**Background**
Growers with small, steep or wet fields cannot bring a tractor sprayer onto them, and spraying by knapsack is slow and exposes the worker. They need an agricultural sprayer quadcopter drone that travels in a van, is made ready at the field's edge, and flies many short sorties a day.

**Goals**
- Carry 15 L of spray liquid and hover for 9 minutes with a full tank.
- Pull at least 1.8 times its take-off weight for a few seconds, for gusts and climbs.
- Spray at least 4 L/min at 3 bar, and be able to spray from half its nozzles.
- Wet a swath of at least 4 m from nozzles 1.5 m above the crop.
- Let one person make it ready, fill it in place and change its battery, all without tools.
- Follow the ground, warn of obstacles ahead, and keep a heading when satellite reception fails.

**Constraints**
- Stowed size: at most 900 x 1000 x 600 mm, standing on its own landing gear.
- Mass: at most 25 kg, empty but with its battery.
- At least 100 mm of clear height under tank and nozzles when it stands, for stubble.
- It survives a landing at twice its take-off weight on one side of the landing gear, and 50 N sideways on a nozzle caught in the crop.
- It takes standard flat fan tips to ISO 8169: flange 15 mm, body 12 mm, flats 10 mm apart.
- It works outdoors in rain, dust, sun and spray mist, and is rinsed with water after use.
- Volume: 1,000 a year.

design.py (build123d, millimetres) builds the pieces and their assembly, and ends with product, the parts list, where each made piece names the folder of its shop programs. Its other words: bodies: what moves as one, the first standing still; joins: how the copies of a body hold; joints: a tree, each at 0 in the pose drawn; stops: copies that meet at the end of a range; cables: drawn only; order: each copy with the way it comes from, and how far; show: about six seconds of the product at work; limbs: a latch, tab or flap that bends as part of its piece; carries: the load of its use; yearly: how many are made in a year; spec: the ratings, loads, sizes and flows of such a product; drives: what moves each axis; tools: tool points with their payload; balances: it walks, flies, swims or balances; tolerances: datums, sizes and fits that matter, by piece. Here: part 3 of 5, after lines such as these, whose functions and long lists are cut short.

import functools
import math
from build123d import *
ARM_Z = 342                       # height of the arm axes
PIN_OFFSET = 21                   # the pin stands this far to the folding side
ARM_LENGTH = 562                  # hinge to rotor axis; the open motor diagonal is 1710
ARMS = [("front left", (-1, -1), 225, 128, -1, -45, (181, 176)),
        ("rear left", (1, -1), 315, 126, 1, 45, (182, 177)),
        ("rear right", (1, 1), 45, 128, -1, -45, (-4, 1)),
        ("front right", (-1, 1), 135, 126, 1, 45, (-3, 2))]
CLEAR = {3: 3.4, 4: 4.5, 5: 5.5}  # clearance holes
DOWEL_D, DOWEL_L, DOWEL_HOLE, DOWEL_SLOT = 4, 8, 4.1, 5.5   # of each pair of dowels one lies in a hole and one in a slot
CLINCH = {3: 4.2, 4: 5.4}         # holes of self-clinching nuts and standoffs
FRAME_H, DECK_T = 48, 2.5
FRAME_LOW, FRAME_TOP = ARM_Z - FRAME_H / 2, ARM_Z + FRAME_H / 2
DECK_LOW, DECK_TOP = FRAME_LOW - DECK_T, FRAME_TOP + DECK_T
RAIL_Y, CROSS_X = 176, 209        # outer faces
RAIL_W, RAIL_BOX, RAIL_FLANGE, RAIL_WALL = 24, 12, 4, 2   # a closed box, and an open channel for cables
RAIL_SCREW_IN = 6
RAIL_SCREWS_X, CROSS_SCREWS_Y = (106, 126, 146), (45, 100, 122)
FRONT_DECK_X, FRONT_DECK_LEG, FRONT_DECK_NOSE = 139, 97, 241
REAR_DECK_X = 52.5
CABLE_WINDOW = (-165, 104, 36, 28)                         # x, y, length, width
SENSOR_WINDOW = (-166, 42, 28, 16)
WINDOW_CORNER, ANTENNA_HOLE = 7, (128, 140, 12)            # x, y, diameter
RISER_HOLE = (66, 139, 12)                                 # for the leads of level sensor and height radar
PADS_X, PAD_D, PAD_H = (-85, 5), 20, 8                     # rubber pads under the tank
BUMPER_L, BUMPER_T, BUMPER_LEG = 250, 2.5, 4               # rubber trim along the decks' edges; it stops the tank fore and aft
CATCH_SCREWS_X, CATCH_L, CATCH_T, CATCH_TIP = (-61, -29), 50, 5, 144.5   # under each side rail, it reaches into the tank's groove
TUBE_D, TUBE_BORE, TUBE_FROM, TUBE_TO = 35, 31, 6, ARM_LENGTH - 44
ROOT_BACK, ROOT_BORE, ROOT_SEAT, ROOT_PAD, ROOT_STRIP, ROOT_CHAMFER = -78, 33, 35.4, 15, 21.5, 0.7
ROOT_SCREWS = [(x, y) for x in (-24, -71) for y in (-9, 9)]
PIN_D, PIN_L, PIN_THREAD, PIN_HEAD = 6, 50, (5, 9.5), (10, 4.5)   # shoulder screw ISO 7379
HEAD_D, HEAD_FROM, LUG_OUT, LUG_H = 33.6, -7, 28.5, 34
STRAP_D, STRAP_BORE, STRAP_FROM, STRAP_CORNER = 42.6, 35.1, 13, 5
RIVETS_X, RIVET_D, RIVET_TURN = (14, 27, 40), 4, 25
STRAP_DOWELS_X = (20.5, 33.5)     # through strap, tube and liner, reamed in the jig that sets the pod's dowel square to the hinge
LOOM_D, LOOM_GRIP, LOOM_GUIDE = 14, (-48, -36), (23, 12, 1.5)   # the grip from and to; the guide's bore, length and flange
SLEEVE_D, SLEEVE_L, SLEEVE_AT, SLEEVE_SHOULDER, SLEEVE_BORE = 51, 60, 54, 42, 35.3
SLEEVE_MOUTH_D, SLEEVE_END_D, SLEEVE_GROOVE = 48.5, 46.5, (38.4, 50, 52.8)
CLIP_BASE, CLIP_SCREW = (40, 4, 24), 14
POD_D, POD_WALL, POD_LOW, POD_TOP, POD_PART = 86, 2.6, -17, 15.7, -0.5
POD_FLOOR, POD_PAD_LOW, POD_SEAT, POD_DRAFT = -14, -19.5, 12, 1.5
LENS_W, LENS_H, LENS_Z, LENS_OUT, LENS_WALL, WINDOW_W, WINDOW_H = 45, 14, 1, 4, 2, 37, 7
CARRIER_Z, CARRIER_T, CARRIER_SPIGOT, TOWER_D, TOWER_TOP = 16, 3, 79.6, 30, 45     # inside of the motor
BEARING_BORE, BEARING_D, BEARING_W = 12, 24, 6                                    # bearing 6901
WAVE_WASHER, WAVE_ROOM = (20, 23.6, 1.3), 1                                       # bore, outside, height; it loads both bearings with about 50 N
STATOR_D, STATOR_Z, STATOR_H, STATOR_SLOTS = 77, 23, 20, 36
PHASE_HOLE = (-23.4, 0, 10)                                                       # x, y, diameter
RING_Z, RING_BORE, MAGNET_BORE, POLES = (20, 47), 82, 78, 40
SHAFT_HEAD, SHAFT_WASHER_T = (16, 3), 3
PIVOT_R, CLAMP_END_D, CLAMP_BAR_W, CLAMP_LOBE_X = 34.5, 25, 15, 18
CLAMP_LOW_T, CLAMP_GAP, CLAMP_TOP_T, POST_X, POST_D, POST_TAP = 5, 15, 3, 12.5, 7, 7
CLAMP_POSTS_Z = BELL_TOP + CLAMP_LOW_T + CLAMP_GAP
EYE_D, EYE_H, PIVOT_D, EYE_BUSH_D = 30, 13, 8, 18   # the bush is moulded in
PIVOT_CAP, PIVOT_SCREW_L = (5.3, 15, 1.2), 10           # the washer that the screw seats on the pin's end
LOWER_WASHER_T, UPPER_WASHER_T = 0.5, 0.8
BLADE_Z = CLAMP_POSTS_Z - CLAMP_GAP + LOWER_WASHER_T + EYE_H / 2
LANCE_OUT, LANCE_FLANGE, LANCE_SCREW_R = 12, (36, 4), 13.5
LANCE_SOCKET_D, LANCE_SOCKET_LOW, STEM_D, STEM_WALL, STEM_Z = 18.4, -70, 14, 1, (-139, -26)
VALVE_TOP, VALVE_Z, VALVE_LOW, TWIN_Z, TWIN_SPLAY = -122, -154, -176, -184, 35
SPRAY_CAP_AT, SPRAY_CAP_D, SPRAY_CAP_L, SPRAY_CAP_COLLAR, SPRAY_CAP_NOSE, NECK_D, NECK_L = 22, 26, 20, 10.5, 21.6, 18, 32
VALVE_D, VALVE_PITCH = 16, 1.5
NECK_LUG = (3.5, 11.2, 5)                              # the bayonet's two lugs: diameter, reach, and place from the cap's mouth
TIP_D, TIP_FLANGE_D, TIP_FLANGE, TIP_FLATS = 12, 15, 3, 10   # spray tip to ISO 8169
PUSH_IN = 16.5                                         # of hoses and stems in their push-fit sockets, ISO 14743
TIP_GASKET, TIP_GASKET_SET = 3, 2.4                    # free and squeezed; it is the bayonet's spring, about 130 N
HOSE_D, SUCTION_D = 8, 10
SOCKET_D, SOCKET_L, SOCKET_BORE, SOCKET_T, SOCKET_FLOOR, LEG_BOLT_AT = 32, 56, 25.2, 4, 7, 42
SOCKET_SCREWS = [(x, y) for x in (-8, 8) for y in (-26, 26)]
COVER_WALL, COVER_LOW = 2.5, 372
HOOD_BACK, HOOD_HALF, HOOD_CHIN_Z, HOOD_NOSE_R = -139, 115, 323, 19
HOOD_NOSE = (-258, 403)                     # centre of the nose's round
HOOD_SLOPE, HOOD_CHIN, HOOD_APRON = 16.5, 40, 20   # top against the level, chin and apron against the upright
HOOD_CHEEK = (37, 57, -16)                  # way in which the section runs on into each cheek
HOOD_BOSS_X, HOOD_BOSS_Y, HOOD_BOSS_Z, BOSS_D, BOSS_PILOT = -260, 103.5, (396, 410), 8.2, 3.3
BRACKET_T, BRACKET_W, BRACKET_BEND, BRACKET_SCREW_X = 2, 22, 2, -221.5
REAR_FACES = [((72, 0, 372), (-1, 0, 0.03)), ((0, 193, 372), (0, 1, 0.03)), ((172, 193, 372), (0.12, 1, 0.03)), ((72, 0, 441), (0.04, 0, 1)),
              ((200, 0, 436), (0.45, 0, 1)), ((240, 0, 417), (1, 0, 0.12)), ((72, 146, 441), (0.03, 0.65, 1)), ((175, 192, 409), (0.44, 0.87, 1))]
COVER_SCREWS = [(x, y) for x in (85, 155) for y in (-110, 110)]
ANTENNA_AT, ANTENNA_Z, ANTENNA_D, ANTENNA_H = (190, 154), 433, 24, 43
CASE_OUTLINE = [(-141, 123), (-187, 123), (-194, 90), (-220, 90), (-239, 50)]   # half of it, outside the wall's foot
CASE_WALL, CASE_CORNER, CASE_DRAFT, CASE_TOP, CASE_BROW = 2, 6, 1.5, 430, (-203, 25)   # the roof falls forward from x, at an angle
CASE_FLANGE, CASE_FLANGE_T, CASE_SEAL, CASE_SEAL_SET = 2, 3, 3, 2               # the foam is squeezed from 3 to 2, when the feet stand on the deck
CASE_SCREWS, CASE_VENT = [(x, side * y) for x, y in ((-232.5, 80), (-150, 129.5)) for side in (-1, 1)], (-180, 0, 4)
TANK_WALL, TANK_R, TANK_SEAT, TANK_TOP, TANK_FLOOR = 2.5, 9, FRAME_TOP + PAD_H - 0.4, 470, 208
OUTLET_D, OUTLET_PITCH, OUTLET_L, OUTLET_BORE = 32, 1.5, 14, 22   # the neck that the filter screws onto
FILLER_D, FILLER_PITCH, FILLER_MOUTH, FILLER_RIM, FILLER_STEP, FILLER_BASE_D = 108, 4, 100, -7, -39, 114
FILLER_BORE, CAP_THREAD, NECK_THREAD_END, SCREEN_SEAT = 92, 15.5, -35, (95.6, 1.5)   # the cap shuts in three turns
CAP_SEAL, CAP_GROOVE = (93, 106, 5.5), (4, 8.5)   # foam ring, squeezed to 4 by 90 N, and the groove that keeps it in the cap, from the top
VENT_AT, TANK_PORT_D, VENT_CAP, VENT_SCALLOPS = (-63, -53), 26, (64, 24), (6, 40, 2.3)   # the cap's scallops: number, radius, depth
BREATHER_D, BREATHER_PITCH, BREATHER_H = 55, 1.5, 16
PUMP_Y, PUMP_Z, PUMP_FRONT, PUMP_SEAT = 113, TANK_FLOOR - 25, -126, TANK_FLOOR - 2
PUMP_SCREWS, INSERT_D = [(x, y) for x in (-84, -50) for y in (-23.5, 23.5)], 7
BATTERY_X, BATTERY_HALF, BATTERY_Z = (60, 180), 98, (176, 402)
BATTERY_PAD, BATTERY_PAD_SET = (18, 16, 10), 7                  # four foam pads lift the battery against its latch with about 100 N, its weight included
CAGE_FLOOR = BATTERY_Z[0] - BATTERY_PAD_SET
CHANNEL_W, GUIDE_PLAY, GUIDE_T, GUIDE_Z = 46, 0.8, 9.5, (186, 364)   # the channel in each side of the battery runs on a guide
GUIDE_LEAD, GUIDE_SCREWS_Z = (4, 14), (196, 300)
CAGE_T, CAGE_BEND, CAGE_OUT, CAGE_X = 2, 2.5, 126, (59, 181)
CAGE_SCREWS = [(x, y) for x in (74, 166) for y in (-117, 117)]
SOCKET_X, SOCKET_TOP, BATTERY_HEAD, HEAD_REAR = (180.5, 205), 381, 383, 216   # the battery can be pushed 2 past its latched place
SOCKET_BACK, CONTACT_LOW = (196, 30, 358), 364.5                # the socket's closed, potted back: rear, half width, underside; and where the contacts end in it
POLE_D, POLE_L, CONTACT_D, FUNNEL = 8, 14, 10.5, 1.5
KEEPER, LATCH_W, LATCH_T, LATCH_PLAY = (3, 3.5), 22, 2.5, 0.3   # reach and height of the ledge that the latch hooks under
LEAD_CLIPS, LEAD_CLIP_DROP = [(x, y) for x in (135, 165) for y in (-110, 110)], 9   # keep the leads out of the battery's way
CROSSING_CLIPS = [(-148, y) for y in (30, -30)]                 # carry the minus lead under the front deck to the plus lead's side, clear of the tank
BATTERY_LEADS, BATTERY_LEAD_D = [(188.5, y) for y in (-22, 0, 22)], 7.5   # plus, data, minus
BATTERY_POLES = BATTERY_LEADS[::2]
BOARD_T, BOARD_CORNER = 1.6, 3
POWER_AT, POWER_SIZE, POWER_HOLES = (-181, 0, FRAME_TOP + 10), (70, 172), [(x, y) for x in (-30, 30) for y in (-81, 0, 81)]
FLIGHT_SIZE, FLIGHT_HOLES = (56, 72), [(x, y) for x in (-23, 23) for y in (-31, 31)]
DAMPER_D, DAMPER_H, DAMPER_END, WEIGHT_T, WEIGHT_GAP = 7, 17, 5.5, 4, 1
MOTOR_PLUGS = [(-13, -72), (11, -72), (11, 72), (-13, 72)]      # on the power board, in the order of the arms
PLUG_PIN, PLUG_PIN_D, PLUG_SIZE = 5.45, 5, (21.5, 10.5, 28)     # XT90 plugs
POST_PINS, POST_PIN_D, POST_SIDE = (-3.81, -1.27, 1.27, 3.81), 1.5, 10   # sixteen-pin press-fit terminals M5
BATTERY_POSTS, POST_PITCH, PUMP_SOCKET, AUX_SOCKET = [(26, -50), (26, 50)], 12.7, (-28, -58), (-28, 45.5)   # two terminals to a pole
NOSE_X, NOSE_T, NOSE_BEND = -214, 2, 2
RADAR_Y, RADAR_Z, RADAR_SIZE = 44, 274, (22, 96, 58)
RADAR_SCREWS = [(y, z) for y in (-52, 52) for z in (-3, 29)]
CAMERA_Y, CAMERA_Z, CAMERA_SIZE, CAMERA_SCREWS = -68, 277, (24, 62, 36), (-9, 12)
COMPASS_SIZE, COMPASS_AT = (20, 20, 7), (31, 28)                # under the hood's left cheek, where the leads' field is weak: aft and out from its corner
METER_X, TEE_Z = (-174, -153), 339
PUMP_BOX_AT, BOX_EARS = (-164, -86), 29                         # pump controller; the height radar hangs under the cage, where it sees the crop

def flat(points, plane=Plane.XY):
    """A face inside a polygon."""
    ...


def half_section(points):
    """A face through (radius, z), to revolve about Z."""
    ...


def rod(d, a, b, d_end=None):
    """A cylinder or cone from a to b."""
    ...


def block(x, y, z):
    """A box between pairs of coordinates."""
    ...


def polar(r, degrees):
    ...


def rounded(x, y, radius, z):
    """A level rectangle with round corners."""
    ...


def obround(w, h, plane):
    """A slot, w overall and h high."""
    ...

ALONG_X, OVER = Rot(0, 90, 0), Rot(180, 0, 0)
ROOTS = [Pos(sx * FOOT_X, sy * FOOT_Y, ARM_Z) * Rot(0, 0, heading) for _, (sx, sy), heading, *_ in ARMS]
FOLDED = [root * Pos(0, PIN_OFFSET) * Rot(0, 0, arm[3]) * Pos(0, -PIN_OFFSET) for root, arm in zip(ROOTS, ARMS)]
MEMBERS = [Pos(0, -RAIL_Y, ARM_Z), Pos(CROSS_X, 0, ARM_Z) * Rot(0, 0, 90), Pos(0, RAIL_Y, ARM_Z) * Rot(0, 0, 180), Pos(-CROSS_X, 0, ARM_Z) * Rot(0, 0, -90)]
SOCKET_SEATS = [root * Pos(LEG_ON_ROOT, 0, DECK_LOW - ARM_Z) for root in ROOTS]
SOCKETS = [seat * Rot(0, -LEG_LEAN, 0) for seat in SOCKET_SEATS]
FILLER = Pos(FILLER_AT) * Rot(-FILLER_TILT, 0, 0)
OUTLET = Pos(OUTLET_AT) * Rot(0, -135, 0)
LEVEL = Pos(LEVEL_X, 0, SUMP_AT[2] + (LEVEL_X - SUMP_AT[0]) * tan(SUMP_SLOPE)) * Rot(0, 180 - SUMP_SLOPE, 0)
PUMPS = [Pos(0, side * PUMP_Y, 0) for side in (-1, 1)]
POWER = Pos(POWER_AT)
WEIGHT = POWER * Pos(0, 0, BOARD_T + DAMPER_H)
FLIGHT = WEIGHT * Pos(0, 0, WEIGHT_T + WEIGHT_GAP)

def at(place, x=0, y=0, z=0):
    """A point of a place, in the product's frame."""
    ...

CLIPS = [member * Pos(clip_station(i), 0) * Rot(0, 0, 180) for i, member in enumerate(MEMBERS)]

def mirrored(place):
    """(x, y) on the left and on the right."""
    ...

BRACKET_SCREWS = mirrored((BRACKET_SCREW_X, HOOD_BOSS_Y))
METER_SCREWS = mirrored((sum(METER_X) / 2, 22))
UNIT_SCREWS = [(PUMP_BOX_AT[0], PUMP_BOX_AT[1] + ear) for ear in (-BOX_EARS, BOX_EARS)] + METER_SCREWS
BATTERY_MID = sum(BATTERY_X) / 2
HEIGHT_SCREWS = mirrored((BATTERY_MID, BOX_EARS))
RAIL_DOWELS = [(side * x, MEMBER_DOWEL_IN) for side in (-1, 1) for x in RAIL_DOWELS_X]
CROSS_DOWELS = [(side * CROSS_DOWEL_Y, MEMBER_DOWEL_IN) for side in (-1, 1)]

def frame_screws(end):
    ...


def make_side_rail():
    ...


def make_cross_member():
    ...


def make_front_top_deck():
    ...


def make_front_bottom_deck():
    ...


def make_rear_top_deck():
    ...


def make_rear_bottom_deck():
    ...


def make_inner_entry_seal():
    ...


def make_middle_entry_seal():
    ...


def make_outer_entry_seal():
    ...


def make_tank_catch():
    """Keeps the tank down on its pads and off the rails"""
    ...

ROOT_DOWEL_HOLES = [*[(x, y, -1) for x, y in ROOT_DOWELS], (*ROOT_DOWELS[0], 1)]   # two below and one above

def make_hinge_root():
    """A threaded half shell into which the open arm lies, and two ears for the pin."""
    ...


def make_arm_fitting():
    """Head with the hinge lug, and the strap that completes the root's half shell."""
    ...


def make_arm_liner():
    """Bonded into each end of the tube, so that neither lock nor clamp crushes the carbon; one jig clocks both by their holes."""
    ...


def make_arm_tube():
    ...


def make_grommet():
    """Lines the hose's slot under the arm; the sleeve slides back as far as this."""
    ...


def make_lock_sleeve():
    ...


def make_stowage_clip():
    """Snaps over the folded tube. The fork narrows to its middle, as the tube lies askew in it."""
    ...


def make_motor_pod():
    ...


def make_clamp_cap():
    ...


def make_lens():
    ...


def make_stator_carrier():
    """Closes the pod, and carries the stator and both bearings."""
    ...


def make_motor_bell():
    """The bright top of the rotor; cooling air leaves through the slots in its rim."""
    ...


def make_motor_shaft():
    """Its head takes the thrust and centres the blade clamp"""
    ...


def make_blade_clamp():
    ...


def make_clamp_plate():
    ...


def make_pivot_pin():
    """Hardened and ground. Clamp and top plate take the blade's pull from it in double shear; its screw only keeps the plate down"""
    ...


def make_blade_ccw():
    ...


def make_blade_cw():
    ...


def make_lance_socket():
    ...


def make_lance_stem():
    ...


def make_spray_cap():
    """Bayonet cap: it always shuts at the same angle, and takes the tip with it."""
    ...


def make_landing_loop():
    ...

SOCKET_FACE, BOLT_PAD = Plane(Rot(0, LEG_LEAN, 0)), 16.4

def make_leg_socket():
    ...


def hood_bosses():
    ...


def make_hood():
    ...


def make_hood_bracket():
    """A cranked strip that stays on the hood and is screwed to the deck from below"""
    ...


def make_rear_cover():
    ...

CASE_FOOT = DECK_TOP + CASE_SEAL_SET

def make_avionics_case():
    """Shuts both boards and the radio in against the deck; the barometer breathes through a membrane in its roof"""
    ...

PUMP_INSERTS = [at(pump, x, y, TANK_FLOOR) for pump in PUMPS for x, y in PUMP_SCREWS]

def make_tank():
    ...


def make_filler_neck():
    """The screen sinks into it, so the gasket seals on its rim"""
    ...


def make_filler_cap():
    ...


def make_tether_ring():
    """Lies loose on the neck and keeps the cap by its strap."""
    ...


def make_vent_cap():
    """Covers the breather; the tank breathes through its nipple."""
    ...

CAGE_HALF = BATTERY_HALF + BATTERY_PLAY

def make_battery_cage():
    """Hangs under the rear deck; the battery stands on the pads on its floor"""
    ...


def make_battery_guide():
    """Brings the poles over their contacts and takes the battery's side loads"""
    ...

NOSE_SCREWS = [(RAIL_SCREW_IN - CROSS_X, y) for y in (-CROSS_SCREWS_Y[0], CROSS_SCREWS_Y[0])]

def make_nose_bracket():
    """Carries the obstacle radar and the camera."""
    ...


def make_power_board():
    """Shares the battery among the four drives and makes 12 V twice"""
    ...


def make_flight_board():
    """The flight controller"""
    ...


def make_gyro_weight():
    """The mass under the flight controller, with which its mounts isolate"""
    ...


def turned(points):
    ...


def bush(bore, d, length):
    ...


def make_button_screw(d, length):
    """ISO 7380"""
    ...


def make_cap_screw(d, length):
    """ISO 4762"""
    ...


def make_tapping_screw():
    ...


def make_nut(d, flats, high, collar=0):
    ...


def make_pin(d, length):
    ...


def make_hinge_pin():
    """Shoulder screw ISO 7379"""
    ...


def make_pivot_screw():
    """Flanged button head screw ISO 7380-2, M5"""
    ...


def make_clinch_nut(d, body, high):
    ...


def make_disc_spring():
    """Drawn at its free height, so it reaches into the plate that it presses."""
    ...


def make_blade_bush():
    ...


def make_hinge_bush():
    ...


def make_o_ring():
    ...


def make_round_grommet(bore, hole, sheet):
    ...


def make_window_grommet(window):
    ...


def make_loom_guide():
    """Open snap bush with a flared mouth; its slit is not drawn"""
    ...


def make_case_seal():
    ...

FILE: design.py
def make_bumper():
    """U-shaped edge trim; the sheet's edge is at x = 0."""
    with BuildPart() as part:
        extrude(Plane.XZ * rounded((-BUMPER_LEG, BUMPER_T), (-1.5, DECK_T + 1.5), 1, 0), BUMPER_L / 2, both=True)
        add(block((-BUMPER_LEG, 0), (-BUMPER_L, BUMPER_L), (0, DECK_T)), mode=Mode.SUBTRACT)
    return part.part


def make_lead_clip():
    with BuildPart() as part:
        add([block((-5, 5), (-8, 8), (-1.5, 0)), block((-5, 5), (-2, 2), (-LEAD_CLIP_DROP, 0)), rod(11, (-5, 0, -LEAD_CLIP_DROP), (5, 0, -LEAD_CLIP_DROP))])
        add(rod(8, (-5, 0, -LEAD_CLIP_DROP), (5, 0, -LEAD_CLIP_DROP)), mode=Mode.SUBTRACT)
    return part.part


def make_stator():
    """Laminated core with its teeth."""
    with BuildPart() as part:
        with BuildSketch(Plane.XY.offset(STATOR_Z)):
            Circle(STATOR_D / 2)
            with PolarLocations(STATOR_D / 2, STATOR_SLOTS):
                Rectangle(3, 2, mode=Mode.SUBTRACT)
            Circle(TOWER_D / 2, mode=Mode.SUBTRACT)
            with PolarLocations(21.5, 6):
                Circle(4.5, mode=Mode.SUBTRACT)
        extrude(amount=STATOR_H)
    return part.part


def make_winding():
    """The coil ends on one face of the stator."""
    with BuildPart() as part:
        revolve(half_section([(27.5, 0), (37, 0), (36, 2.6), (28.5, 2.6)]), Axis.Z)
        with Locations((0, 0, 2.6)), PolarLocations(32, STATOR_SLOTS):
            Box(12, 1, 3, mode=Mode.SUBTRACT)
    return part.part


def make_magnet_ring():
    with BuildPart() as part:
        revolve(half_section([(RING_BORE / 2, RING_Z[0]), (POD_D / 2, RING_Z[0]), (POD_D / 2, RING_Z[1]), (RING_BORE / 2, RING_Z[1])]), Axis.Z)
        with BuildSketch(Plane.XY.offset(STATOR_Z)), PolarLocations(MAGNET_BORE / 2 + 1.1, POLES):
            Rectangle(2.2, 5)
        extrude(amount=STATOR_H)
    return part.part


def make_motor_drive():
    """Potted board on an aluminium base, with its transistors, capacitors and the lamp."""
    with BuildPart() as part:
        add(rod(53, (0, 0, POD_FLOOR), (0, 0, POD_FLOOR + 6)))
        add(block((0, 36), (-10, 10), (POD_FLOOR, POD_FLOOR + 6)))
        add(block((33, 36), (-10, 10), (POD_FLOOR, LENS_Z + 4)))
        add([rod(10, (4, y, POD_FLOOR + 10), (24, y, POD_FLOOR + 10)) for y in (-11, 0, 11)])
        with Locations((-6, 0, POD_FLOOR + 6)), GridLocations(7, 7, 2, 6):
            Box(5, 6, 2)
    return part.part


def make_valve_body():
    """Diaphragm anti-drip nozzle body: the stem's socket, a push-fit inlet at +y and the valve's branch at +x."""
    with BuildPart() as part:
        add(rod(18, (0, 0, VALVE_TOP), (0, 0, STEM_Z[0] - 4)))
        add(rod(VALVE_D, (0, 0, STEM_Z[0]), (0, 0, VALVE_LOW)))
        add(rod(15, (0, 0, VALVE_Z), (14, 0, VALVE_Z)))
        add(rod(20, (13, 0, VALVE_Z), (25, 0, VALVE_Z)))
        add([rod(9, (0, 0, VALVE_Z + 6), (0, 16, VALVE_Z + 6)), rod(12, (0, 16, VALVE_Z + 1), (0, 16, VALVE_Z + 20))])
        add(rod(7, (0, 0, VALVE_TOP - 7), (11, 0, VALVE_TOP - 7)))
        add(rod(STEM_D + 0.1, (0, 0, VALVE_TOP), (0, 0, STEM_Z[0])), mode=Mode.SUBTRACT)
        add(rod(3, (0, 0, VALVE_TOP - 7), (11, 0, VALVE_TOP - 7)), mode=Mode.SUBTRACT)
        add([rod(HOSE_D, (0, 16, VALVE_Z + 4), (0, 16, VALVE_Z + 20)), rod(5, (0, 0, VALVE_Z + 6), (0, 16, VALVE_Z + 6)), rod(6, (0, 0, VALVE_Z + 9), (0, 0, VALVE_LOW))], mode=Mode.SUBTRACT)
    return part.part


def make_valve_knob():
    with BuildPart() as part:
        revolve(half_section([(10, 0), (12.5, 0), (12.5, 15), (7, 15), (6.5, 28), (0, 28), (0, 12), (10, 12)]), Axis.Z)
        with Locations((0, 0, 7.5)), PolarLocations(13, 6):
            Box(4, 4, 15)
    return part.part


def make_twin_outlet():
    """Union nut and two splayed bayonet necks."""
    d, reach, z = NECK_LUG
    ends = [(0, side * polar(NECK_L, TWIN_SPLAY)[1], TWIN_Z - polar(NECK_L, TWIN_SPLAY)[0]) for side in (-1, 1)]
    with BuildPart() as part:
        revolve(half_section([(0, VALVE_LOW + 9), (11.5, VALVE_LOW + 9), (13, VALVE_LOW + 7), (13, VALVE_LOW - 1), (11, VALVE_LOW - 3), (10.5, TWIN_Z - 8), (0, TWIN_Z - 8)]), Axis.Z)
        add([rod(NECK_D, (0, 0, TWIN_Z), end) for end in ends])
        add([Pos(0, 0, TWIN_Z) * Rot(180 + side * TWIN_SPLAY, 0, 0) * rod(d, (-reach, 0, SPRAY_CAP_AT + z), (reach, 0, SPRAY_CAP_AT + z)) for side in (-1, 1)])
        add([rod(VALVE_D, (0, 0, VALVE_LOW), (0, 0, VALVE_LOW + 9)), rod(8, (0, 0, VALVE_LOW), (0, 0, TWIN_Z - 3))], mode=Mode.SUBTRACT)
        add([rod(5, (0, 0, TWIN_Z), end) for end in ends], mode=Mode.SUBTRACT)
    return part.part


def make_spray_tip():
    with BuildPart() as part:
        revolve(half_section([(2.5, 0), (TIP_FLANGE_D / 2, 0), (TIP_FLANGE_D / 2, TIP_FLANGE), (TIP_D / 2, TIP_FLANGE), (TIP_D / 2, 11), (3.5, 14), (0.5, 14), (0.5, 11), (2.5, 9)]), Axis.Z)
        add([block(sorted((side * TIP_FLATS / 2, side * TIP_D)), (-TIP_D, TIP_D), (TIP_FLANGE, 14)) for side in (-1, 1)], mode=Mode.SUBTRACT)
        extrude(flat([(-1.2, 14), (0, 12), (1.2, 14)], Plane.XZ), TIP_D / 2, both=True, mode=Mode.SUBTRACT)
    return part.part


COUPLER_L = 30


def make_coupler():
    h, r = COUPLER_L / 2, HOSE_D / 2
    return turned([(r, -h), (6.5, -h), (6.5, -6), (5, -4), (5, 4), (6.5, 6), (6.5, h), (r, h)])


def make_collet():
    return turned([(HOSE_D / 2, 0), (5.2, 0), (5.2, 2), (7, 2), (7, 5), (HOSE_D / 2, 5)])


def make_tee(hose, run, branch):
    """Push-fit tee: the run along y, the branch down z."""
    with BuildPart() as part:
        add([rod(hose + 4, (0, -run, 0), (0, run, 0)), rod(hose + 3.8, (0, 0, 0), (0, 0, -branch))])
        add([rod(hose + 7, (0, side * (run - 4), 0), (0, side * run, 0)) for side in (-1, 1)])
        add([rod(hose, (0, -run, 0), (0, run, 0)), rod(hose, (0, 0, -hose / 2 - 0.5), (0, 0, -branch)), rod(hose - 2, (0, 0, 0), (0, 0, -branch))], mode=Mode.SUBTRACT)
    return part.part


def make_tank_neck():
    r, port, bore = OUTLET_D / 2, TANK_PORT_D / 2, OUTLET_BORE / 2
    return turned([(bore, -TANK_WALL), (port, -TANK_WALL), (port, 0), (20, 0), (20, 2.5), (r, 2.5), (r, OUTLET_L), (bore, OUTLET_L)])


PORT_SEAT, FILTER_END = OUTLET_L + 1.6, 42   # the 2 mm gasket is squeezed to 1.6


def make_outlet_valve():
    """Short enough to pass the frame. The strainer holds its poppet open; the spring that shuts it is not drawn"""
    with BuildPart() as part:
        add(make_tank_neck())
        add([rod(TANK_PORT_D - 1, (0, 0, -10.5), (0, 0, -8.5)), rod(4, (0, 0, -9), (0, 0, PORT_SEAT)), block((-1, 1), (-12, 12), (4, 10))])
    return part.part

def make_outlet_filter():
    """Screw cap with a mesh on a cross, and a stem for the tee."""
    r, stem, end = OUTLET_D / 2, SUCTION_D / 2, FILTER_END + PUSH_IN
    with BuildPart() as part:
        revolve(half_section([(0, PORT_SEAT), (r, PORT_SEAT), (r, 5), (20, 5), (20, 34), (18, 37), (7, 37), (7, FILTER_END), (stem, FILTER_END), (stem, end), (3.5, end), (3.5, 33),
                              (17, 33), (17, PORT_SEAT + 2.5), (0, PORT_SEAT + 2.5)]), Axis.Z)
        with Locations((0, 0, 21)), PolarLocations(20.5, 8):
            Box(3, 4, 24)
        with Locations((0, 0, PORT_SEAT)), PolarLocations(6.8, 4):
            Cylinder(4.1, 6, mode=Mode.SUBTRACT)
    return part.part


def make_filler_screen():
    r, flange, seat = FILLER_BORE / 2 - 0.2, SCREEN_SEAT[0] / 2 - 0.2, FILLER_RIM - SCREEN_SEAT[1]
    with BuildPart() as part:
        revolve(half_section([(0, -62), (33, -62), (r, FILLER_RIM - 4), (r, seat), (flange, seat), (flange, FILLER_RIM), (r - 1, FILLER_RIM), (r - 1, FILLER_RIM - 4), (32, -61), (0, -61)]), Axis.Z)
        with Locations((0, 0, -36)), PolarLocations(40, 8):
            Box(18, 18, 36, mode=Mode.SUBTRACT)
    return part.part


def make_breather():
    """Threaded head and spigot; air comes in down the middle."""
    return turned([(2, BREATHER_H), (BREATHER_D / 2, BREATHER_H), (BREATHER_D / 2, 0), (TANK_PORT_D / 2, 0), (TANK_PORT_D / 2, -8), (10, -8), (10, 10), (2, 12)])


def make_level_sensor():
    """Screw cap with its plug, and the rod with its float."""
    r = OUTLET_D / 2
    return turned([(0, 27), (6, 27), (6, 20), (20, 20), (20, 5), (r, 5), (r, PORT_SEAT), (4, PORT_SEAT), (4, -6), (10, -8), (10, -32), (4, -34), (4, -270), (0, -270)])


PUMP_PORT, PUMP_MOTOR = 10, (-70, -44)


def make_pump():
    """Diaphragm head with two ports, foot and the motor's stator."""
    with BuildPart() as part:
        with BuildSketch(Plane.YZ.offset(PUMP_FRONT)), Locations((0, PUMP_Z)):
            RectangleRounded(46, 42, 7)
        extrude(amount=34)
        add([rod(38, (PUMP_FRONT + 30, 0, PUMP_Z), (PUMP_MOTOR[0] - 1, 0, PUMP_Z)), rod(30, (PUMP_MOTOR[0] - 2, 0, PUMP_Z), (PUMP_MOTOR[1] - 4, 0, PUMP_Z))])
        add([block((-91, -44), (-28, 28), (PUMP_SEAT - 3, PUMP_SEAT)), block((-100, -73), (-10, 10), (PUMP_Z, PUMP_SEAT - 1))])
        add([rod(14, (PUMP_FRONT - 8, 0, PUMP_Z + z), (PUMP_FRONT, 0, PUMP_Z + z)) for z in (-PUMP_PORT, PUMP_PORT)])
        add([rod(d, (PUMP_FRONT - 8, 0, PUMP_Z + z), (PUMP_FRONT + 14, 0, PUMP_Z + z)) for z, d in ((-PUMP_PORT, SUCTION_D), (PUMP_PORT, HOSE_D))], mode=Mode.SUBTRACT)
        add(rod(32, (PUMP_FRONT + 12, 0, PUMP_Z), (PUMP_FRONT + 20, 0, PUMP_Z)), mode=Mode.SUBTRACT)
        add([rod(CLEAR[4], (x, y, PUMP_SEAT - 3), (x, y, PUMP_SEAT)) for x, y in PUMP_SCREWS], mode=Mode.SUBTRACT)
    return part.part


def make_pump_rotor():
    length = PUMP_MOTOR[1] - PUMP_MOTOR[0]
    return turned([(15.1, 0), (19, 0), (19, length - 2), (17, length), (0, length), (0, length - 3.9), (15.1, length - 3.9)])


def make_flow_meter():
    """Two turbine channels, inlets below, outlets up through the deck."""
    x = sum(METER_X) / 2
    with BuildPart() as part:
        add([block((x - 20, x + 20), (-14, 14), (DECK_LOW - 30, DECK_LOW)), block((x - 6, x + 6), (-27, 27), (DECK_LOW - 3, DECK_LOW))])
        add([rod(13, (m, 0, DECK_LOW - 42), (m, 0, DECK_LOW - 10)) for m in METER_X])
        add([rod(HOSE_D, (m, 0, DECK_LOW), (m, 0, FRAME_LOW + PUSH_IN)) for m in METER_X])
        add([rod(5, (m, 0, DECK_LOW - 42), (m, 0, TEE_Z)) for m in METER_X] + [rod(HOSE_D, (m, 0, DECK_LOW - 42), (m, 0, DECK_LOW - 42 + PUSH_IN)) for m in METER_X], mode=Mode.SUBTRACT)
        add([rod(CLEAR[3], (x, y, DECK_LOW - 3), (x, y, DECK_LOW)) for _, y in METER_SCREWS], mode=Mode.SUBTRACT)
    return part.part


def make_eared_box(high):
    """A potted box that hangs from two ears."""
    with BuildPart() as part:
        extrude(rounded((-17, 17), (-23.5, 23.5), 3, 0), -high)
        extrude(obround(2 * BOX_EARS + 9, 9, Plane.XY.rotated((0, 0, 90))), -3)
        add([rod(CLEAR[3], (0, y, -3), (0, y, 0)) for y in (-BOX_EARS, BOX_EARS)], mode=Mode.SUBTRACT)
    return part.part


def make_obstacle_radar():
    deep, wide, high = RADAR_SIZE
    with BuildPart() as part:
        with BuildSketch(Plane.YZ):
            RectangleRounded(wide, high, 6)
        extrude(amount=-deep)
        chamfer(part.faces().sort_by(Axis.X)[0].edges(), 2)
        with BuildSketch(Plane.YZ):
            with Locations(*[(0, z) for z in {z for _, z in RADAR_SCREWS}]):
                SlotCenterToCenter(2 * RADAR_SCREWS[-1][0], 10)
            with Locations(*RADAR_SCREWS):
                Circle(CLEAR[3] / 2, mode=Mode.SUBTRACT)
        extrude(amount=-4)
        with BuildSketch(Plane.YZ), Locations((-32, -high / 2), (32, -high / 2)):
            RectangleRounded(14, 14, 4)
        extrude(amount=-8)
        with Locations((-deep / 2, 0, high / 2)), GridLocations(0, 12, 1, 7):
            Box(deep - 6, 2, 8)
    return part.part


def make_camera():
    deep, wide, high = CAMERA_SIZE
    with BuildPart() as part:
        with BuildSketch(Plane.YZ):
            RectangleRounded(wide, high, 3)
        extrude(amount=-deep)
        add(rod(17, (-deep - 4, 0, 0), (0, 0, 0)))
        add(rod(11, (-deep - 4, 0, 0), (-deep - 2, 0, 0)), mode=Mode.SUBTRACT)
        add([rod(3, (-8, 0, z), (0, 0, z)) for z in CAMERA_SCREWS], mode=Mode.SUBTRACT)
    return part.part


def make_antenna():
    r = ANTENNA_D / 2
    return turned([(0, ANTENNA_H), (r - 1, ANTENNA_H), (r, ANTENNA_H - 1), (r, 3), (16.5, 2), (16.5, 0), (6, 0), (6, -11), (0, -11)])


def make_box(x, y, z):
    with BuildPart() as part:
        extrude(rounded((-x / 2, x / 2), (-y / 2, y / 2), min(x, y) / 8, 0), z)
    return part.part


GUARD, LATCH_X = 18, SOCKET_X[1] + KEEPER[0] + LATCH_PLAY
BATTERY_GUARDS = [Pos(x, y, z) for x in (BATTERY_X[0] + GUARD / 2, BATTERY_X[1] - GUARD / 2) for y in (GUARD / 2 - BATTERY_HALF, BATTERY_HALF - GUARD / 2) for z in (BATTERY_Z[0], BATTERY_Z[1] - 26)]


def make_battery():
    """Case with a channel in each side and a finger well under the handle; the head with the data plug overhangs the rear edge."""
    (front, rear), (low, top), floor = BATTERY_X, BATTERY_Z, CAGE_HALF - GUIDE_T - GUIDE_PLAY
    with BuildPart() as part:
        extrude(rounded((front + 3, rear - 3), (3 - BATTERY_HALF, BATTERY_HALF - 3), 4, low + 4), top - low - 5)
        extrude(rounded((front + 1.5, rear - 1.5), (1.5 - BATTERY_HALF, BATTERY_HALF - 1.5), 4, top - 19), 18)
        for side in (-1, 1):
            channel = [(floor - 3, low + 4), (BATTERY_HALF, low + 4), (BATTERY_HALF, top - 34), (floor, top - 34), (floor, low + 14)]
            extrude(flat([(side * y, z) for y, z in channel], Plane.YZ.offset(BATTERY_MID)), CHANNEL_W / 2, both=True, mode=Mode.SUBTRACT)
            add([block((BATTERY_MID + x - 4, BATTERY_MID + x + 4), sorted((side * (floor - 1), side * BATTERY_HALF)), (low + 4, top - 34)) for x in (-12, 12)], mode=Mode.SUBTRACT)
        extrude(rounded((BATTERY_MID - 40, BATTERY_MID + 22), (-60, 60), 10, top - 22), 22, mode=Mode.SUBTRACT)
        add([guard * block((-GUARD / 2, GUARD / 2), (-GUARD / 2, GUARD / 2), (0, 26)) for guard in BATTERY_GUARDS], mode=Mode.SUBTRACT)
        for y in (-84, 84):
            extrude(flat([(BATTERY_MID - 18, top - 1), (BATTERY_MID + 18, top - 1), (BATTERY_MID + 12, top + 7), (BATTERY_MID - 12, top + 7)], Plane.XZ.offset(-y)), 11, both=True)
        extrude(flat([(rear - 10, BATTERY_HEAD), (HEAD_REAR, BATTERY_HEAD), (HEAD_REAR, top), (HEAD_REAR - 1, top + 9), (rear + 6, top + 9), (rear - 4, top - 1), (rear - 10, top - 1)], Plane.XZ), 46, both=True)
        for side in (-1, 1):
            add(Solid.extrude(flat([(side * y, z) for y, z in ((31, top + 9), (36, top + 1), (46, top - 1), (46, top + 9))], Plane.YZ.offset(rear - 5)), (HEAD_REAR - rear + 5, 0, 0)), mode=Mode.SUBTRACT)
        add(data_plug(0))
        add(block((LATCH_X, LATCH_X + LATCH_T + KEEPER[0]), (-LATCH_W / 2 - LATCH_PLAY, LATCH_W / 2 + LATCH_PLAY), (BATTERY_HEAD, top + 9)), mode=Mode.SUBTRACT)
    return part.part


def make_battery_display():
    """The panel of the charge lamps, with the round power button."""
    with BuildPart() as part:
        add(make_box(26, 90, 1))
        add(rod(13, (2, 32, 0.6), (2, 32, 1)), mode=Mode.SUBTRACT)
        add(rod(11, (2, 32, 0), (2, 32, 1.4)))
    return part.part


def data_plug(play, travel=0):
    """Four pins for the battery's CAN bus in a shroud, or with play their socket; the pins are not drawn"""
    x, y = BATTERY_LEADS[1]
    return block((x - 3 - play, x + 3 + play), (y - 8 - play, y + 8 + play), (BATTERY_HEAD - 9 - play - travel, BATTERY_HEAD))


def make_battery_latch():
    """The thumb draws the hook back off the socket's ledge; on the way down its slope does so."""
    top, under, back, tip = BATTERY_Z[1] + 9, SOCKET_TOP - KEEPER[1], LATCH_X + LATCH_T, SOCKET_X[1] + LATCH_PLAY + 0.5
    with BuildPart() as part:
        extrude(rounded((190, back), (-23, 23), 2, top), 5)
        extrude(flat([(194, top + 5), (200, top + 5), (196, top + 9), (194, top + 9)], Plane.XZ), LATCH_W / 2, both=True)
        extrude(flat([(LATCH_X, top), (LATCH_X, under), (tip, under), (tip, under - 1), (LATCH_X, under - 5), (back, under - 5), (back, top)], Plane.XZ), LATCH_W / 2, both=True)
    return part.part


def make_battery_handle():
    with BuildPart() as part:
        extrude(rounded((-11, 11), (-92, 92), 3, 0), 5)
        for y in (-80, 80):
            extrude(rounded((-14, 14), (y - 14, y + 14), 3, 0), 7)
    return part.part


def make_battery_socket():
    """A funnel over each contact, and a ledge for the battery's latch. Its back is closed, and only the insulated leads leave it."""
    x, (front, rear), (reach, high), (back, wide, low) = CROSS_X - RAIL_SCREW_IN, SOCKET_X, KEEPER, SOCKET_BACK
    with BuildPart() as part:
        extrude(rounded(SOCKET_X, (-34, 34), 4, DECK_TOP), SOCKET_TOP - DECK_TOP)
        extrude(rounded((x - 6, x + 6), (-50, 50), 4, DECK_TOP), 3)
        extrude(rounded((front, back), (-wide, wide), 4, low), DECK_TOP - low)
        extrude(flat([(rear, SOCKET_TOP), (rear, SOCKET_TOP - high), (rear + reach, SOCKET_TOP - high), (rear + reach, SOCKET_TOP - 2), (rear + 1, SOCKET_TOP)], Plane.XZ), LATCH_W / 2 + 3, both=True)
        add([rod(CONTACT_D, (*p, CONTACT_LOW), (*p, SOCKET_TOP - FUNNEL)) for p in BATTERY_POLES], mode=Mode.SUBTRACT)
        add([rod(POLE_D + 0.6, (*p, SOCKET_TOP - FUNNEL), (*p, SOCKET_TOP), POLE_D + 0.6 + 2 * FUNNEL) for p in BATTERY_POLES], mode=Mode.SUBTRACT)
        add([rod(BATTERY_LEAD_D, (*p, low), (*p, CONTACT_LOW)) for p in BATTERY_POLES], mode=Mode.SUBTRACT)
        add(data_plug(0.5, BATTERY_HEAD - SOCKET_TOP), mode=Mode.SUBTRACT)
        add([rod(CLEAR[4], (x, y, DECK_TOP), (x, y, DECK_TOP + 3)) for y in (-CROSS_SCREWS_Y[0], CROSS_SCREWS_Y[0])], mode=Mode.SUBTRACT)
    return part.part


def make_socket_contact():
    top, r, bore, floor = SOCKET_TOP - FUNNEL, CONTACT_D / 2, POLE_D / 2, SOCKET_TOP - POLE_L - 0.5
    return turned([(0, CONTACT_LOW), (r, CONTACT_LOW), (r, top), (bore + 0.5, top), (bore, top - 0.5), (bore, floor), (0, floor)])


def make_damper():
    """A column of gel between two tapped ends."""
    r, deep = DAMPER_D / 2, DAMPER_END - 0.5
    low = [(0, deep), (1.5, deep), (1.5, 0), (r, 0), (r, DAMPER_END)]
    return turned([*low, (r - 0.3, DAMPER_H / 2), *[(x, DAMPER_H - z) for x, z in reversed(low)]])


def make_pump_boss():
    """A closed polyethylene plug round a steel thread, so no screw reaches the liquid."""
    low = PUMP_SEAT - TANK_FLOOR
    return turned([(2, low), (5.5, low), (5.5, 0), (INSERT_D / 2, 0), (INSERT_D / 2, 7.5), (0, 7.5), (0, 5.5), (2, 5.5)])


def make_battery_terminal():
    """Two screw terminals under the lead's two-hole lug."""
    with BuildPart() as part:
        with Locations((0, 0, 3.5)), GridLocations(0, POST_PITCH, 1, 2):
            Box(POST_SIDE, POST_SIDE, 7)
        extrude(obround(POST_PITCH + 11, 11, Plane.XY.offset(7).rotated((0, 0, 90))), 2)
        add([rod(8.5, (0, side * POST_PITCH / 2, 9), (0, side * POST_PITCH / 2, POST_H)) for side in (-1, 1)])
    return part.part


# ================================================================ where the small parts go
def down(points, z):
    """Screws that go down through points, with their heads at z."""
    return [Pos(x, y, z) for x, y in points]


def up(points, z):
    return [Pos(x, y, z) * OVER for x, y in points]


def each(places, local):
    return [place * spot for place in places for spot in local]


def apart(points, shared):
    return [p for p in points if p not in shared]


SIDES = (-1, 1)
FRAME_SCREWS = frame_screws(-1) + frame_screws(1)
PLUG_SCREWS = [(CROSS_X - RAIL_SCREW_IN, side * CROSS_SCREWS_Y[0]) for side in SIDES]
PUMP_BOX, HEIGHT_RADAR = Pos(*PUMP_BOX_AT, DECK_LOW), Pos(BATTERY_MID, 0, CAGE_FLOOR - CAGE_T)
GUIDES = [Pos(BATTERY_MID, 0) * Rot(0, 0, turn) * Pos(0, CAGE_HALF) * Rot(90, 0, 0) for turn in (180, 0)]
CATCHES = [member * Pos(shift, 0, -FRAME_H / 2 - CATCH_T) for member, shift in zip(MEMBERS[0::2], (0, -sum(CATCH_SCREWS_X)))]
BUMPERS = [Pos(-FRONT_DECK_X, 0, DECK_LOW), *[Pos(REAR_DECK_X, 0, z) * Rot(0, 0, 180) for z in (DECK_LOW, FRAME_TOP)]]
BATTERY_PADS = [Pos(guard.position.X, math.copysign(CAGE_HALF - CAGE_BEND - BATTERY_PAD[1] / 2, guard.position.Y), CAGE_FLOOR) for guard in BATTERY_GUARDS[::2]]
ENTRY_SEALS = [Pos(CABLE_WINDOW[0], -CABLE_WINDOW[1], DECK_TOP) * OVER, Pos(*CABLE_WINDOW[:2], FRAME_TOP)]   # on the left they lie upside down
ROOT_DOWEL_PLACES = [Pos(x, y, (DECK_LOW if side < 0 else DECK_TOP - DOWEL_L) - ARM_Z) for x, y, side in ROOT_DOWEL_HOLES]
LINERS = [Rot(RIVET_TURN, 0, 0), Pos(TUBE_TO + HEAD_FROM, 0) * Rot(0, 0, 180)]
# the radio's two aerials look out through plastic, one at the nose and one in the rear cover's right side
AERIALS = [Pos(CASE_OUTLINE[-1][0] + CASE_WALL, 0, CASE_FOOT) * Rot(0, 90 + CASE_DRAFT, 0) * Pos(-28, 0),
           Plane(REAR_FACES[1][0], x_dir=(1, 0, 0), z_dir=-Vector(REAR_FACES[1][1])).offset(COVER_WALL).location * Pos(112, 22) * Rot(0, 0, 90)]
RADAR, CAMERA = Pos(NOSE_X, RADAR_Y, RADAR_Z), Pos(NOSE_X, CAMERA_Y, CAMERA_Z)
HOOD_BROW = Plane(Pos(HOOD_NOSE[0], COVER_WALL / 4 - HOOD_HALF, HOOD_NOSE[1]) * Rot(0, -HOOD_SLOPE, 0)).offset(HOOD_NOSE_R - COVER_WALL)
LEFT_CHEEK = Plane(HOOD_BROW.origin, x_dir=HOOD_BROW.x_dir, z_dir=HOOD_BROW.x_dir.cross(Vector(HOOD_CHEEK[0], -HOOD_CHEEK[1], HOOD_CHEEK[2])))
COMPASS = LEFT_CHEEK.location * Pos(*COMPASS_AT)
ANTENNAS = [Pos(ANTENNA_AT[0], side * ANTENNA_AT[1], ANTENNA_Z) for side in SIDES]
VENT = Pos(*VENT_AT, TANK_TOP)
SUCTION_RUN, SUCTION_BRANCH = 30, 22
SUCTION_TEE = OUTLET * Pos(0, 0, FILTER_END + SUCTION_BRANCH)
RADIO, RADIO_SIZE = Pos(-227.5, 0, DECK_TOP), (13, 46, 20)
BEARINGS = down([(0, 0)], CARRIER_Z) + down([(0, 0)], TOWER_TOP - BEARING_W)
POST_H, TEE_RUN = 12, 21
INLETS = [at(Pos(ARM_LENGTH + LANCE_OUT, 0) * Rot(0, 0, arm[5]), 0, 16, VALVE_Z + 20) for arm in ARMS]
COUPLERS = [arm * Pos(inlet.X - 52, inlet.Y, -72) * Rot(0, 113, 0) for arm, inlet in zip(FOLDED, INLETS)]
PLATE_TOP, EYE_TOP = CLAMP_POSTS_Z + CLAMP_TOP_T, BLADE_Z + EYE_H / 2

if __name__ == "__main__":
    side_rail, cross_member, hinge_root, stowage_clip = make_side_rail(), make_cross_member(), make_hinge_root(), make_stowage_clip()
    leg_socket, landing_loop, hood_bracket = make_leg_socket(), make_landing_loop(), make_hood_bracket()
    arm_fitting, arm_liner, arm_tube, lock_sleeve, grommet = make_arm_fitting(), make_arm_liner(), make_arm_tube(), make_lock_sleeve(), make_grommet()
    motor_pod, clamp_cap, lens, motor_drive, stator_carrier = make_motor_pod(), make_clamp_cap(), make_lens(), make_motor_drive(), make_stator_carrier()
    stator, winding, magnet_ring, motor_bell, motor_shaft = make_stator(), make_winding(), make_magnet_ring(), make_motor_bell(), make_motor_shaft()
    blade_clamp, clamp_plate, blade_cw, blade_ccw = make_blade_clamp(), make_clamp_plate(), make_blade_cw(), make_blade_ccw()
    lance_socket, lance_stem, valve_body, valve_knob, twin_outlet = make_lance_socket(), make_lance_stem(), make_valve_body(), make_valve_knob(), make_twin_outlet()
    phase_grommet, spray_cap, spray_tip, coupler, collet = make_round_grommet(7.2, PHASE_HOLE[2], CARRIER_T), make_spray_cap(), make_spray_tip(), make_coupler(), make_collet()
    pump, pump_rotor, pump_boss, pressure_tee = make_pump(), make_pump_rotor(), make_pump_boss(), make_tee(HOSE_D, TEE_RUN, TEE_Z - FRAME_LOW)
    hinge_pin, hinge_bush, o_ring, rivet, dowel = make_hinge_pin(), make_hinge_bush(), make_o_ring(), make_pin(RIVET_D - 0.1, 4), make_pin(DOWEL_D, DOWEL_L)
    inner_ring, outer_ring, spacer = bush(BEARING_BORE, 15.8, BEARING_W), bush(15.9, BEARING_D, BEARING_W), bush(BEARING_BORE + 0.1, 15, TOWER_TOP - CARRIER_Z - 2 * BEARING_W)
    shaft_washer, pivot_pin, disc_spring, tip_gasket = bush(5.3, 15, SHAFT_WASHER_T), make_pivot_pin(), make_disc_spring(), bush(6, NECK_D - 1, TIP_GASKET)
    lower_washer, upper_washer = (bush(PIVOT_D + 0.1, CLAMP_END_D - 2, thick) for thick in (LOWER_WASHER_T, UPPER_WASHER_T))
    blade_bush, pivot_screw, pivot_cap, wave_washer = make_blade_bush(), make_pivot_screw(), bush(*PIVOT_CAP), bush(*WAVE_WASHER)
    loom_grip, loom_guide = bush(LOOM_D, ROOT_BORE + 0.6, LOOM_GRIP[1] - LOOM_GRIP[0]), make_loom_guide()
    clinch_m3, clinch_m4, board_spacer, battery_pad = make_clinch_nut(3, 6.3, 1.5), make_clinch_nut(4, 7.9, 2), bush(3.2, 6, WEIGHT_GAP), make_box(*BATTERY_PAD)
    hinge_washer, lug_faces = bush(6.4, 12, 1.6), down([(0, PIN_OFFSET)], LUG_H / 2) + up([(0, PIN_OFFSET)], -LUG_H / 2)
    inner_entry_seal, middle_entry_seal, outer_entry_seal = make_inner_entry_seal(), make_middle_entry_seal(), make_outer_entry_seal()
    sensor_grommet, deck_grommet = make_window_grommet(SENSOR_WINDOW), make_round_grommet(9, ANTENNA_HOLE[2], DECK_T)
    battery_guide, tank_catch, bumper, lead_clip, aerial = make_battery_guide(), make_tank_catch(), make_bumper(), make_lead_clip(), make_box(12, 40, 1)
    m3x6, m3x8, m3x10, m4x8, m4x10, m4x12, m5x12 = (make_button_screw(*size) for size in ((3, 6), (3, 8), (3, 10), (4, 8), (4, 10), (4, 12), (5, 12)))
    leg_bolt, m5_nut, cage_nut, antenna_nut, hood_screw = make_cap_screw(5, 40), make_nut(5, 8, 4.7, 6.2), make_nut(4, 7, 3.2, 5), make_nut(12, 18, 6), make_tapping_screw()
    antenna, damper, standoff, pad = make_antenna(), make_damper(), bush(3, CLINCH[3], 10), turned([(0, 0), (PAD_D / 2, 0), (0.42 * PAD_D, -PAD_H), (0, -PAD_H)])
    motor_plug, battery_post, guard, lamp = make_box(*PLUG_SIZE), make_battery_terminal(), make_box(GUARD, GUARD, 26), make_box(8, 8, 1)

    assembly = Compound(children=[
        Pos(0, 0, DECK_LOW) * make_front_bottom_deck(),  # Front bottom deck-1
        Pos(0, 0, DECK_LOW) * make_rear_bottom_deck(),  # Rear bottom deck-1
        Pos(0, 0, FRAME_TOP) * make_front_top_deck(),  # Front top deck-1
        Pos(0, 0, FRAME_TOP) * make_rear_top_deck(),  # Rear top deck-1
        *[p * side_rail for p in MEMBERS[0::2]],  # Side rail
        *[p * cross_member for p in MEMBERS[1::2]],  # Cross member
        *[p * hinge_root for p in ROOTS],  # Hinge root
        *[p * dowel for p in each(ROOTS, ROOT_DOWEL_PLACES)],  # Root dowel
        *[p * dowel for p in each(MEMBERS[0::2], down(RAIL_DOWELS, DECK_LOW - ARM_Z))],  # Rail dowel
        *[p * dowel for p in each(MEMBERS[1::2], down(CROSS_DOWELS, DECK_LOW - ARM_Z))],  # Cross member dowel
        *[p * m5x12 for p in each(ROOTS, up(ROOT_SCREWS, DECK_LOW - ARM_Z))],  # Lower root screw
        *[p * m5x12 for p in each(ROOTS, down(ROOT_SCREWS, DECK_TOP - ARM_Z))],  # Upper root screw
        *[p * m4x8 for p in up(apart(FRAME_SCREWS, NOSE_SCREWS), DECK_LOW)],  # Lower frame screw
        *[p * m4x8 for p in down(apart(FRAME_SCREWS, PLUG_SCREWS), DECK_TOP)],  # Upper frame screw
        *[p * inner_entry_seal for p in ENTRY_SEALS],  # Inner entry seal
        *[p * middle_entry_seal for p in ENTRY_SEALS],  # Middle entry seal
        *[p * outer_entry_seal for p in ENTRY_SEALS],  # Outer entry seal
        *[p * sensor_grommet for p in down(mirrored(SENSOR_WINDOW), DECK_LOW)],  # Sensor grommet
        *[p * deck_grommet for p in down(mirrored(ANTENNA_HOLE), FRAME_TOP) + down(mirrored(RISER_HOLE), DECK_LOW)],  # Deck grommet
        *[p * bumper for p in BUMPERS],  # Tank bumper
        *[p * lead_clip for p in down(LEAD_CLIPS, FRAME_TOP) + each(down(CROSSING_CLIPS, FRAME_TOP), [Rot(0, 0, 90)])],  # Lead clip
        *[p * stowage_clip for p in CLIPS],  # Stowage clip
        *[p * m4x12 for p in each(CLIPS, [Pos(side * CLIP_SCREW, CLIP_BASE[1], 0) * Rot(-90, 0, 0) for side in SIDES])],  # Clip screw
        *[Rot(0, 0, turn) * landing_loop for turn in (0, 180)],  # Landing loop
        *[p * leg_socket for p in SOCKETS],  # Leg socket
        *[p * Pos(0, BOLT_PAD, -LEG_BOLT_AT) * Rot(-90, 0, 0) * leg_bolt for p in SOCKETS],  # Leg bolt
        *[p * Pos(0, -BOLT_PAD, -LEG_BOLT_AT) * Rot(90, 0, 0) * m5_nut for p in SOCKETS],  # Leg nut
        *[p * m4x10 for p in each(SOCKET_SEATS, up(SOCKET_SCREWS, -SOCKET_T))],  # Socket screw
        *[p * clinch_m4 for p in each(SOCKET_SEATS, down(SOCKET_SCREWS, DECK_T))],  # Socket nut
        Pos() * make_battery_cage(),  # Battery cage-1
        *[p * m4x12 for p in up(CAGE_SCREWS, DECK_LOW - CAGE_T)],  # Cage screw
        *[p * cage_nut for p in down(CAGE_SCREWS, FRAME_LOW)],  # Cage nut
        *[p * battery_pad for p in BATTERY_PADS],  # Battery pad
        *[p * battery_guide for p in GUIDES],  # Battery guide
        *[p * m4x10 for p in each(GUIDES, up([(0, z) for z in GUIDE_SCREWS_Z], -CAGE_T))],  # Guide screw
        Pos() * make_battery_socket(),  # Battery socket-1
        *[p * m4x12 for p in down(PLUG_SCREWS, DECK_TOP + 3)],  # Battery socket screw
        *[p * make_socket_contact() for p in down(BATTERY_POLES, 0)],  # Socket contact
        *[p * make_pin(POLE_D, POLE_L) for p in up(BATTERY_POLES, BATTERY_HEAD)],  # Battery pole
        Pos() * make_battery(),  # Battery-1
        *[p * guard for p in BATTERY_GUARDS],  # Battery guard
        Pos(BATTERY_MID, 0, BATTERY_Z[1] + 7) * make_battery_handle(),  # Battery handle-1
        Pos() * make_battery_latch(),  # Battery latch-1
        Pos(156, 0, BATTERY_Z[1] - 1) * make_battery_display(),  # Battery display-1
        Pos() * make_nose_bracket(),  # Nose bracket-1
        *[p * m4x12 for p in up(NOSE_SCREWS, DECK_LOW - NOSE_T)],  # Nose screw
        RADAR * make_obstacle_radar(),  # Obstacle radar-1
        *[RADAR * Pos(-4, y, z) * Rot(0, -90, 0) * m3x8 for y, z in RADAR_SCREWS],  # Radar screw

        *[RADAR * Pos(NOSE_T, y, z) * ALONG_X * clinch_m3 for y, z in RADAR_SCREWS],  # Radar nut
        CAMERA * make_camera(),  # Camera-1
        *[CAMERA * Pos(-CAMERA_SIZE[0], y, 0) * Rot(0, -90, 0) * lamp for y in (-20, 20)],  # Camera lamp
        *[CAMERA * Pos(NOSE_T, 0, z) * ALONG_X * m3x8 for z in CAMERA_SCREWS],  # Camera screw
        PUMP_BOX * make_eared_box(24),  # Pump controller-1
        HEIGHT_RADAR * make_eared_box(18),  # Height radar-1
        Pos() * make_flow_meter(),  # Flow meter-1
        *[p * m3x8 for p in up(UNIT_SCREWS, DECK_LOW - 3) + up(HEIGHT_SCREWS, CAGE_FLOOR - CAGE_T - 3)],  # Unit screw
        *[p * clinch_m3 for p in down(UNIT_SCREWS, FRAME_LOW) + down(HEIGHT_SCREWS, CAGE_FLOOR)],  # Unit nut
        *[Pos(x, 0, TEE_Z) * pressure_tee for x in METER_X],  # Pressure tee
        *[POWER * Pos(x, y, -10) * standoff for x, y in POWER_HOLES],  # Standoff
        POWER * make_power_board(),  # Power board-1
        *[POWER * p * m3x8 for p in down(POWER_HOLES, BOARD_T)],  # Power board screw
        *[POWER * p * motor_plug for p in down(MOTOR_PLUGS, BOARD_T)],  # Motor plug
        *[POWER * p * battery_post for p in down(BATTERY_POSTS, BOARD_T)],  # Battery terminal
        *[POWER * p * damper for p in down(FLIGHT_HOLES, BOARD_T)],  # Damper
        *[POWER * p * m3x6 for p in up(FLIGHT_HOLES, 0)],  # Damper screw
        WEIGHT * make_gyro_weight(),  # Gyro weight-1
        *[WEIGHT * p * board_spacer for p in down(FLIGHT_HOLES, WEIGHT_T)],  # Board spacer
        FLIGHT * make_flight_board(),  # Flight controller board-1
        *[FLIGHT * p * m3x10 for p in down(FLIGHT_HOLES, BOARD_T)],  # Flight board screw
        RADIO * make_box(*RADIO_SIZE),  # Radio module-1
        *[p * aerial for p in AERIALS],  # Radio aerial
        Pos() * make_avionics_case(),  # Avionics case-1
        Pos() * make_case_seal(),  # Case seal-1
        Pos(*CASE_VENT[:2], CASE_TOP - CASE_WALL) * OVER * turned([(0, 0), (6, 0), (6, 0.4), (0, 0.4)]),  # Case vent-1
        *[p * m3x10 for p in down(CASE_SCREWS, CASE_FOOT + CASE_FLANGE_T)],  # Case screw
        *[p * clinch_m3 for p in up(CASE_SCREWS, FRAME_TOP)],  # Case nut
        *[Pos(0, side * HOOD_BOSS_Y, 0) * hood_bracket for side in SIDES],  # Hood bracket
        *[p * m4x8 for p in up(BRACKET_SCREWS, FRAME_TOP)],  # Bracket screw
        *[p * clinch_m4 for p in down(BRACKET_SCREWS, DECK_TOP + BRACKET_T)],  # Bracket nut
        Pos() * make_hood(),  # Hood-1
        COMPASS * make_box(*COMPASS_SIZE),  # Compass-1
        *[Pos(HOOD_BOSS_X + BRACKET_T, y, z) * ALONG_X * hood_screw for y, z in hood_bosses()],  # Hood screw
        Pos() * make_rear_cover(),  # Rear cover-1
        *[p * m4x12 for p in down(COVER_SCREWS, COVER_LOW + COVER_WALL)],  # Cover screw
        *[p * clinch_m4 for p in up(COVER_SCREWS, FRAME_TOP)],  # Cover nut
        *[p * antenna for p in ANTENNAS],  # Antenna
        *[p * Pos(0, 0, -COVER_WALL) * OVER * antenna_nut for p in ANTENNAS],  # Antenna nut
        *[p * pad for p in up([(x, side * (RAIL_Y - RAIL_W / 2)) for x in PADS_X for side in SIDES], FRAME_TOP)],  # Tank pad
        Pos() * make_tank(),  # Tank-1
        *[p * tank_catch for p in CATCHES],  # Tank catch
        *[p * m4x10 for p in each(CATCHES, up([(x, RAIL_SCREW_IN) for x in CATCH_SCREWS_X], 0))],  # Catch screw
        FILLER * make_filler_neck(),  # Filler neck-1
        FILLER * make_tether_ring(),  # Tether ring-1
        FILLER * make_filler_screen(),  # Filler screen-1
        FILLER * Pos(0, 0, FILLER_RIM) * bush(*CAP_SEAL),  # Filler gasket-1
        FILLER * make_filler_cap(),  # Filler cap-1
        LEVEL * make_tank_neck(),  # Sensor neck-1
        LEVEL * make_level_sensor(),  # Level sensor-1
        VENT * make_breather(),  # Breather-1
        VENT * Rot(0, 0, -15) * make_vent_cap(),  # Vent cap-1
        OUTLET * make_outlet_valve(),  # Outlet valve-1
        *[p * Pos(0, 0, OUTLET_L) * bush(OUTLET_BORE, OUTLET_D - 2, 2) for p in (OUTLET, LEVEL)],  # Port gasket
        OUTLET * make_outlet_filter(),  # Outlet filter-1
        SUCTION_TEE * make_tee(SUCTION_D, SUCTION_RUN, SUCTION_BRANCH),  # Suction tee-1
        *[Pos(p) * pump_boss for p in PUMP_INSERTS],  # Pump boss
        *[p * pump for p in PUMPS],  # Pump
        *[p * Pos(PUMP_MOTOR[0], 0, PUMP_Z) * ALONG_X * pump_rotor for p in PUMPS],  # Pump rotor
        *[p * m4x8 for p in each(PUMPS, up(PUMP_SCREWS, PUMP_SEAT - 3))],  # Pump screw
        *[p * Pos(0, PIN_OFFSET, FRAME_H / 2) * hinge_pin for p in ROOTS],  # Hinge pin
        *[p * Pos(0, PIN_OFFSET, -FRAME_H / 2) * OVER * hinge_washer for p in ROOTS],  # Hinge washer
        *[p * Pos(0, PIN_OFFSET, FRAME_H / 2 - PIN_L) * OVER * m5_nut for p in ROOTS],  # Hinge nut
        *[p * Pos(LOOM_GRIP[0], 0) * ALONG_X * loom_grip for p in ROOTS],  # Loom grip
        *[p * arm_fitting for p in FOLDED],  # Arm fitting
        *[p * hinge_bush for p in each(FOLDED, lug_faces)],  # Hinge bush
        *[p * arm_liner for p in each(FOLDED, LINERS)],  # Arm liner
        *[p * arm_tube for p in FOLDED],  # Arm tube
        *[p * rivet for p in each(FOLDED, [LINERS[0] * Pos(x, 0, z) for z in (TUBE_D / 2 - 4.1, 0.1 - TUBE_D / 2) for x in RIVETS_X])],  # Arm pin
        *[p * dowel for p in each(FOLDED, [Pos(x, STRAP_D / 2 - 0.1) * Rot(90, 0, 0) for x in STRAP_DOWELS_X])],  # Strap dowel
        *[p * Pos(HEAD_FROM, 0) * ALONG_X * loom_guide for p in FOLDED],  # Loom guide
        *[p * Pos(SLEEVE_AT, 0) * ALONG_X * lock_sleeve for p in FOLDED],  # Lock sleeve
        *[p * Pos(SLEEVE_AT + sum(SLEEVE_GROOVE[1:]) / 2, 0) * ALONG_X * o_ring for p in FOLDED],  # Sleeve O-ring
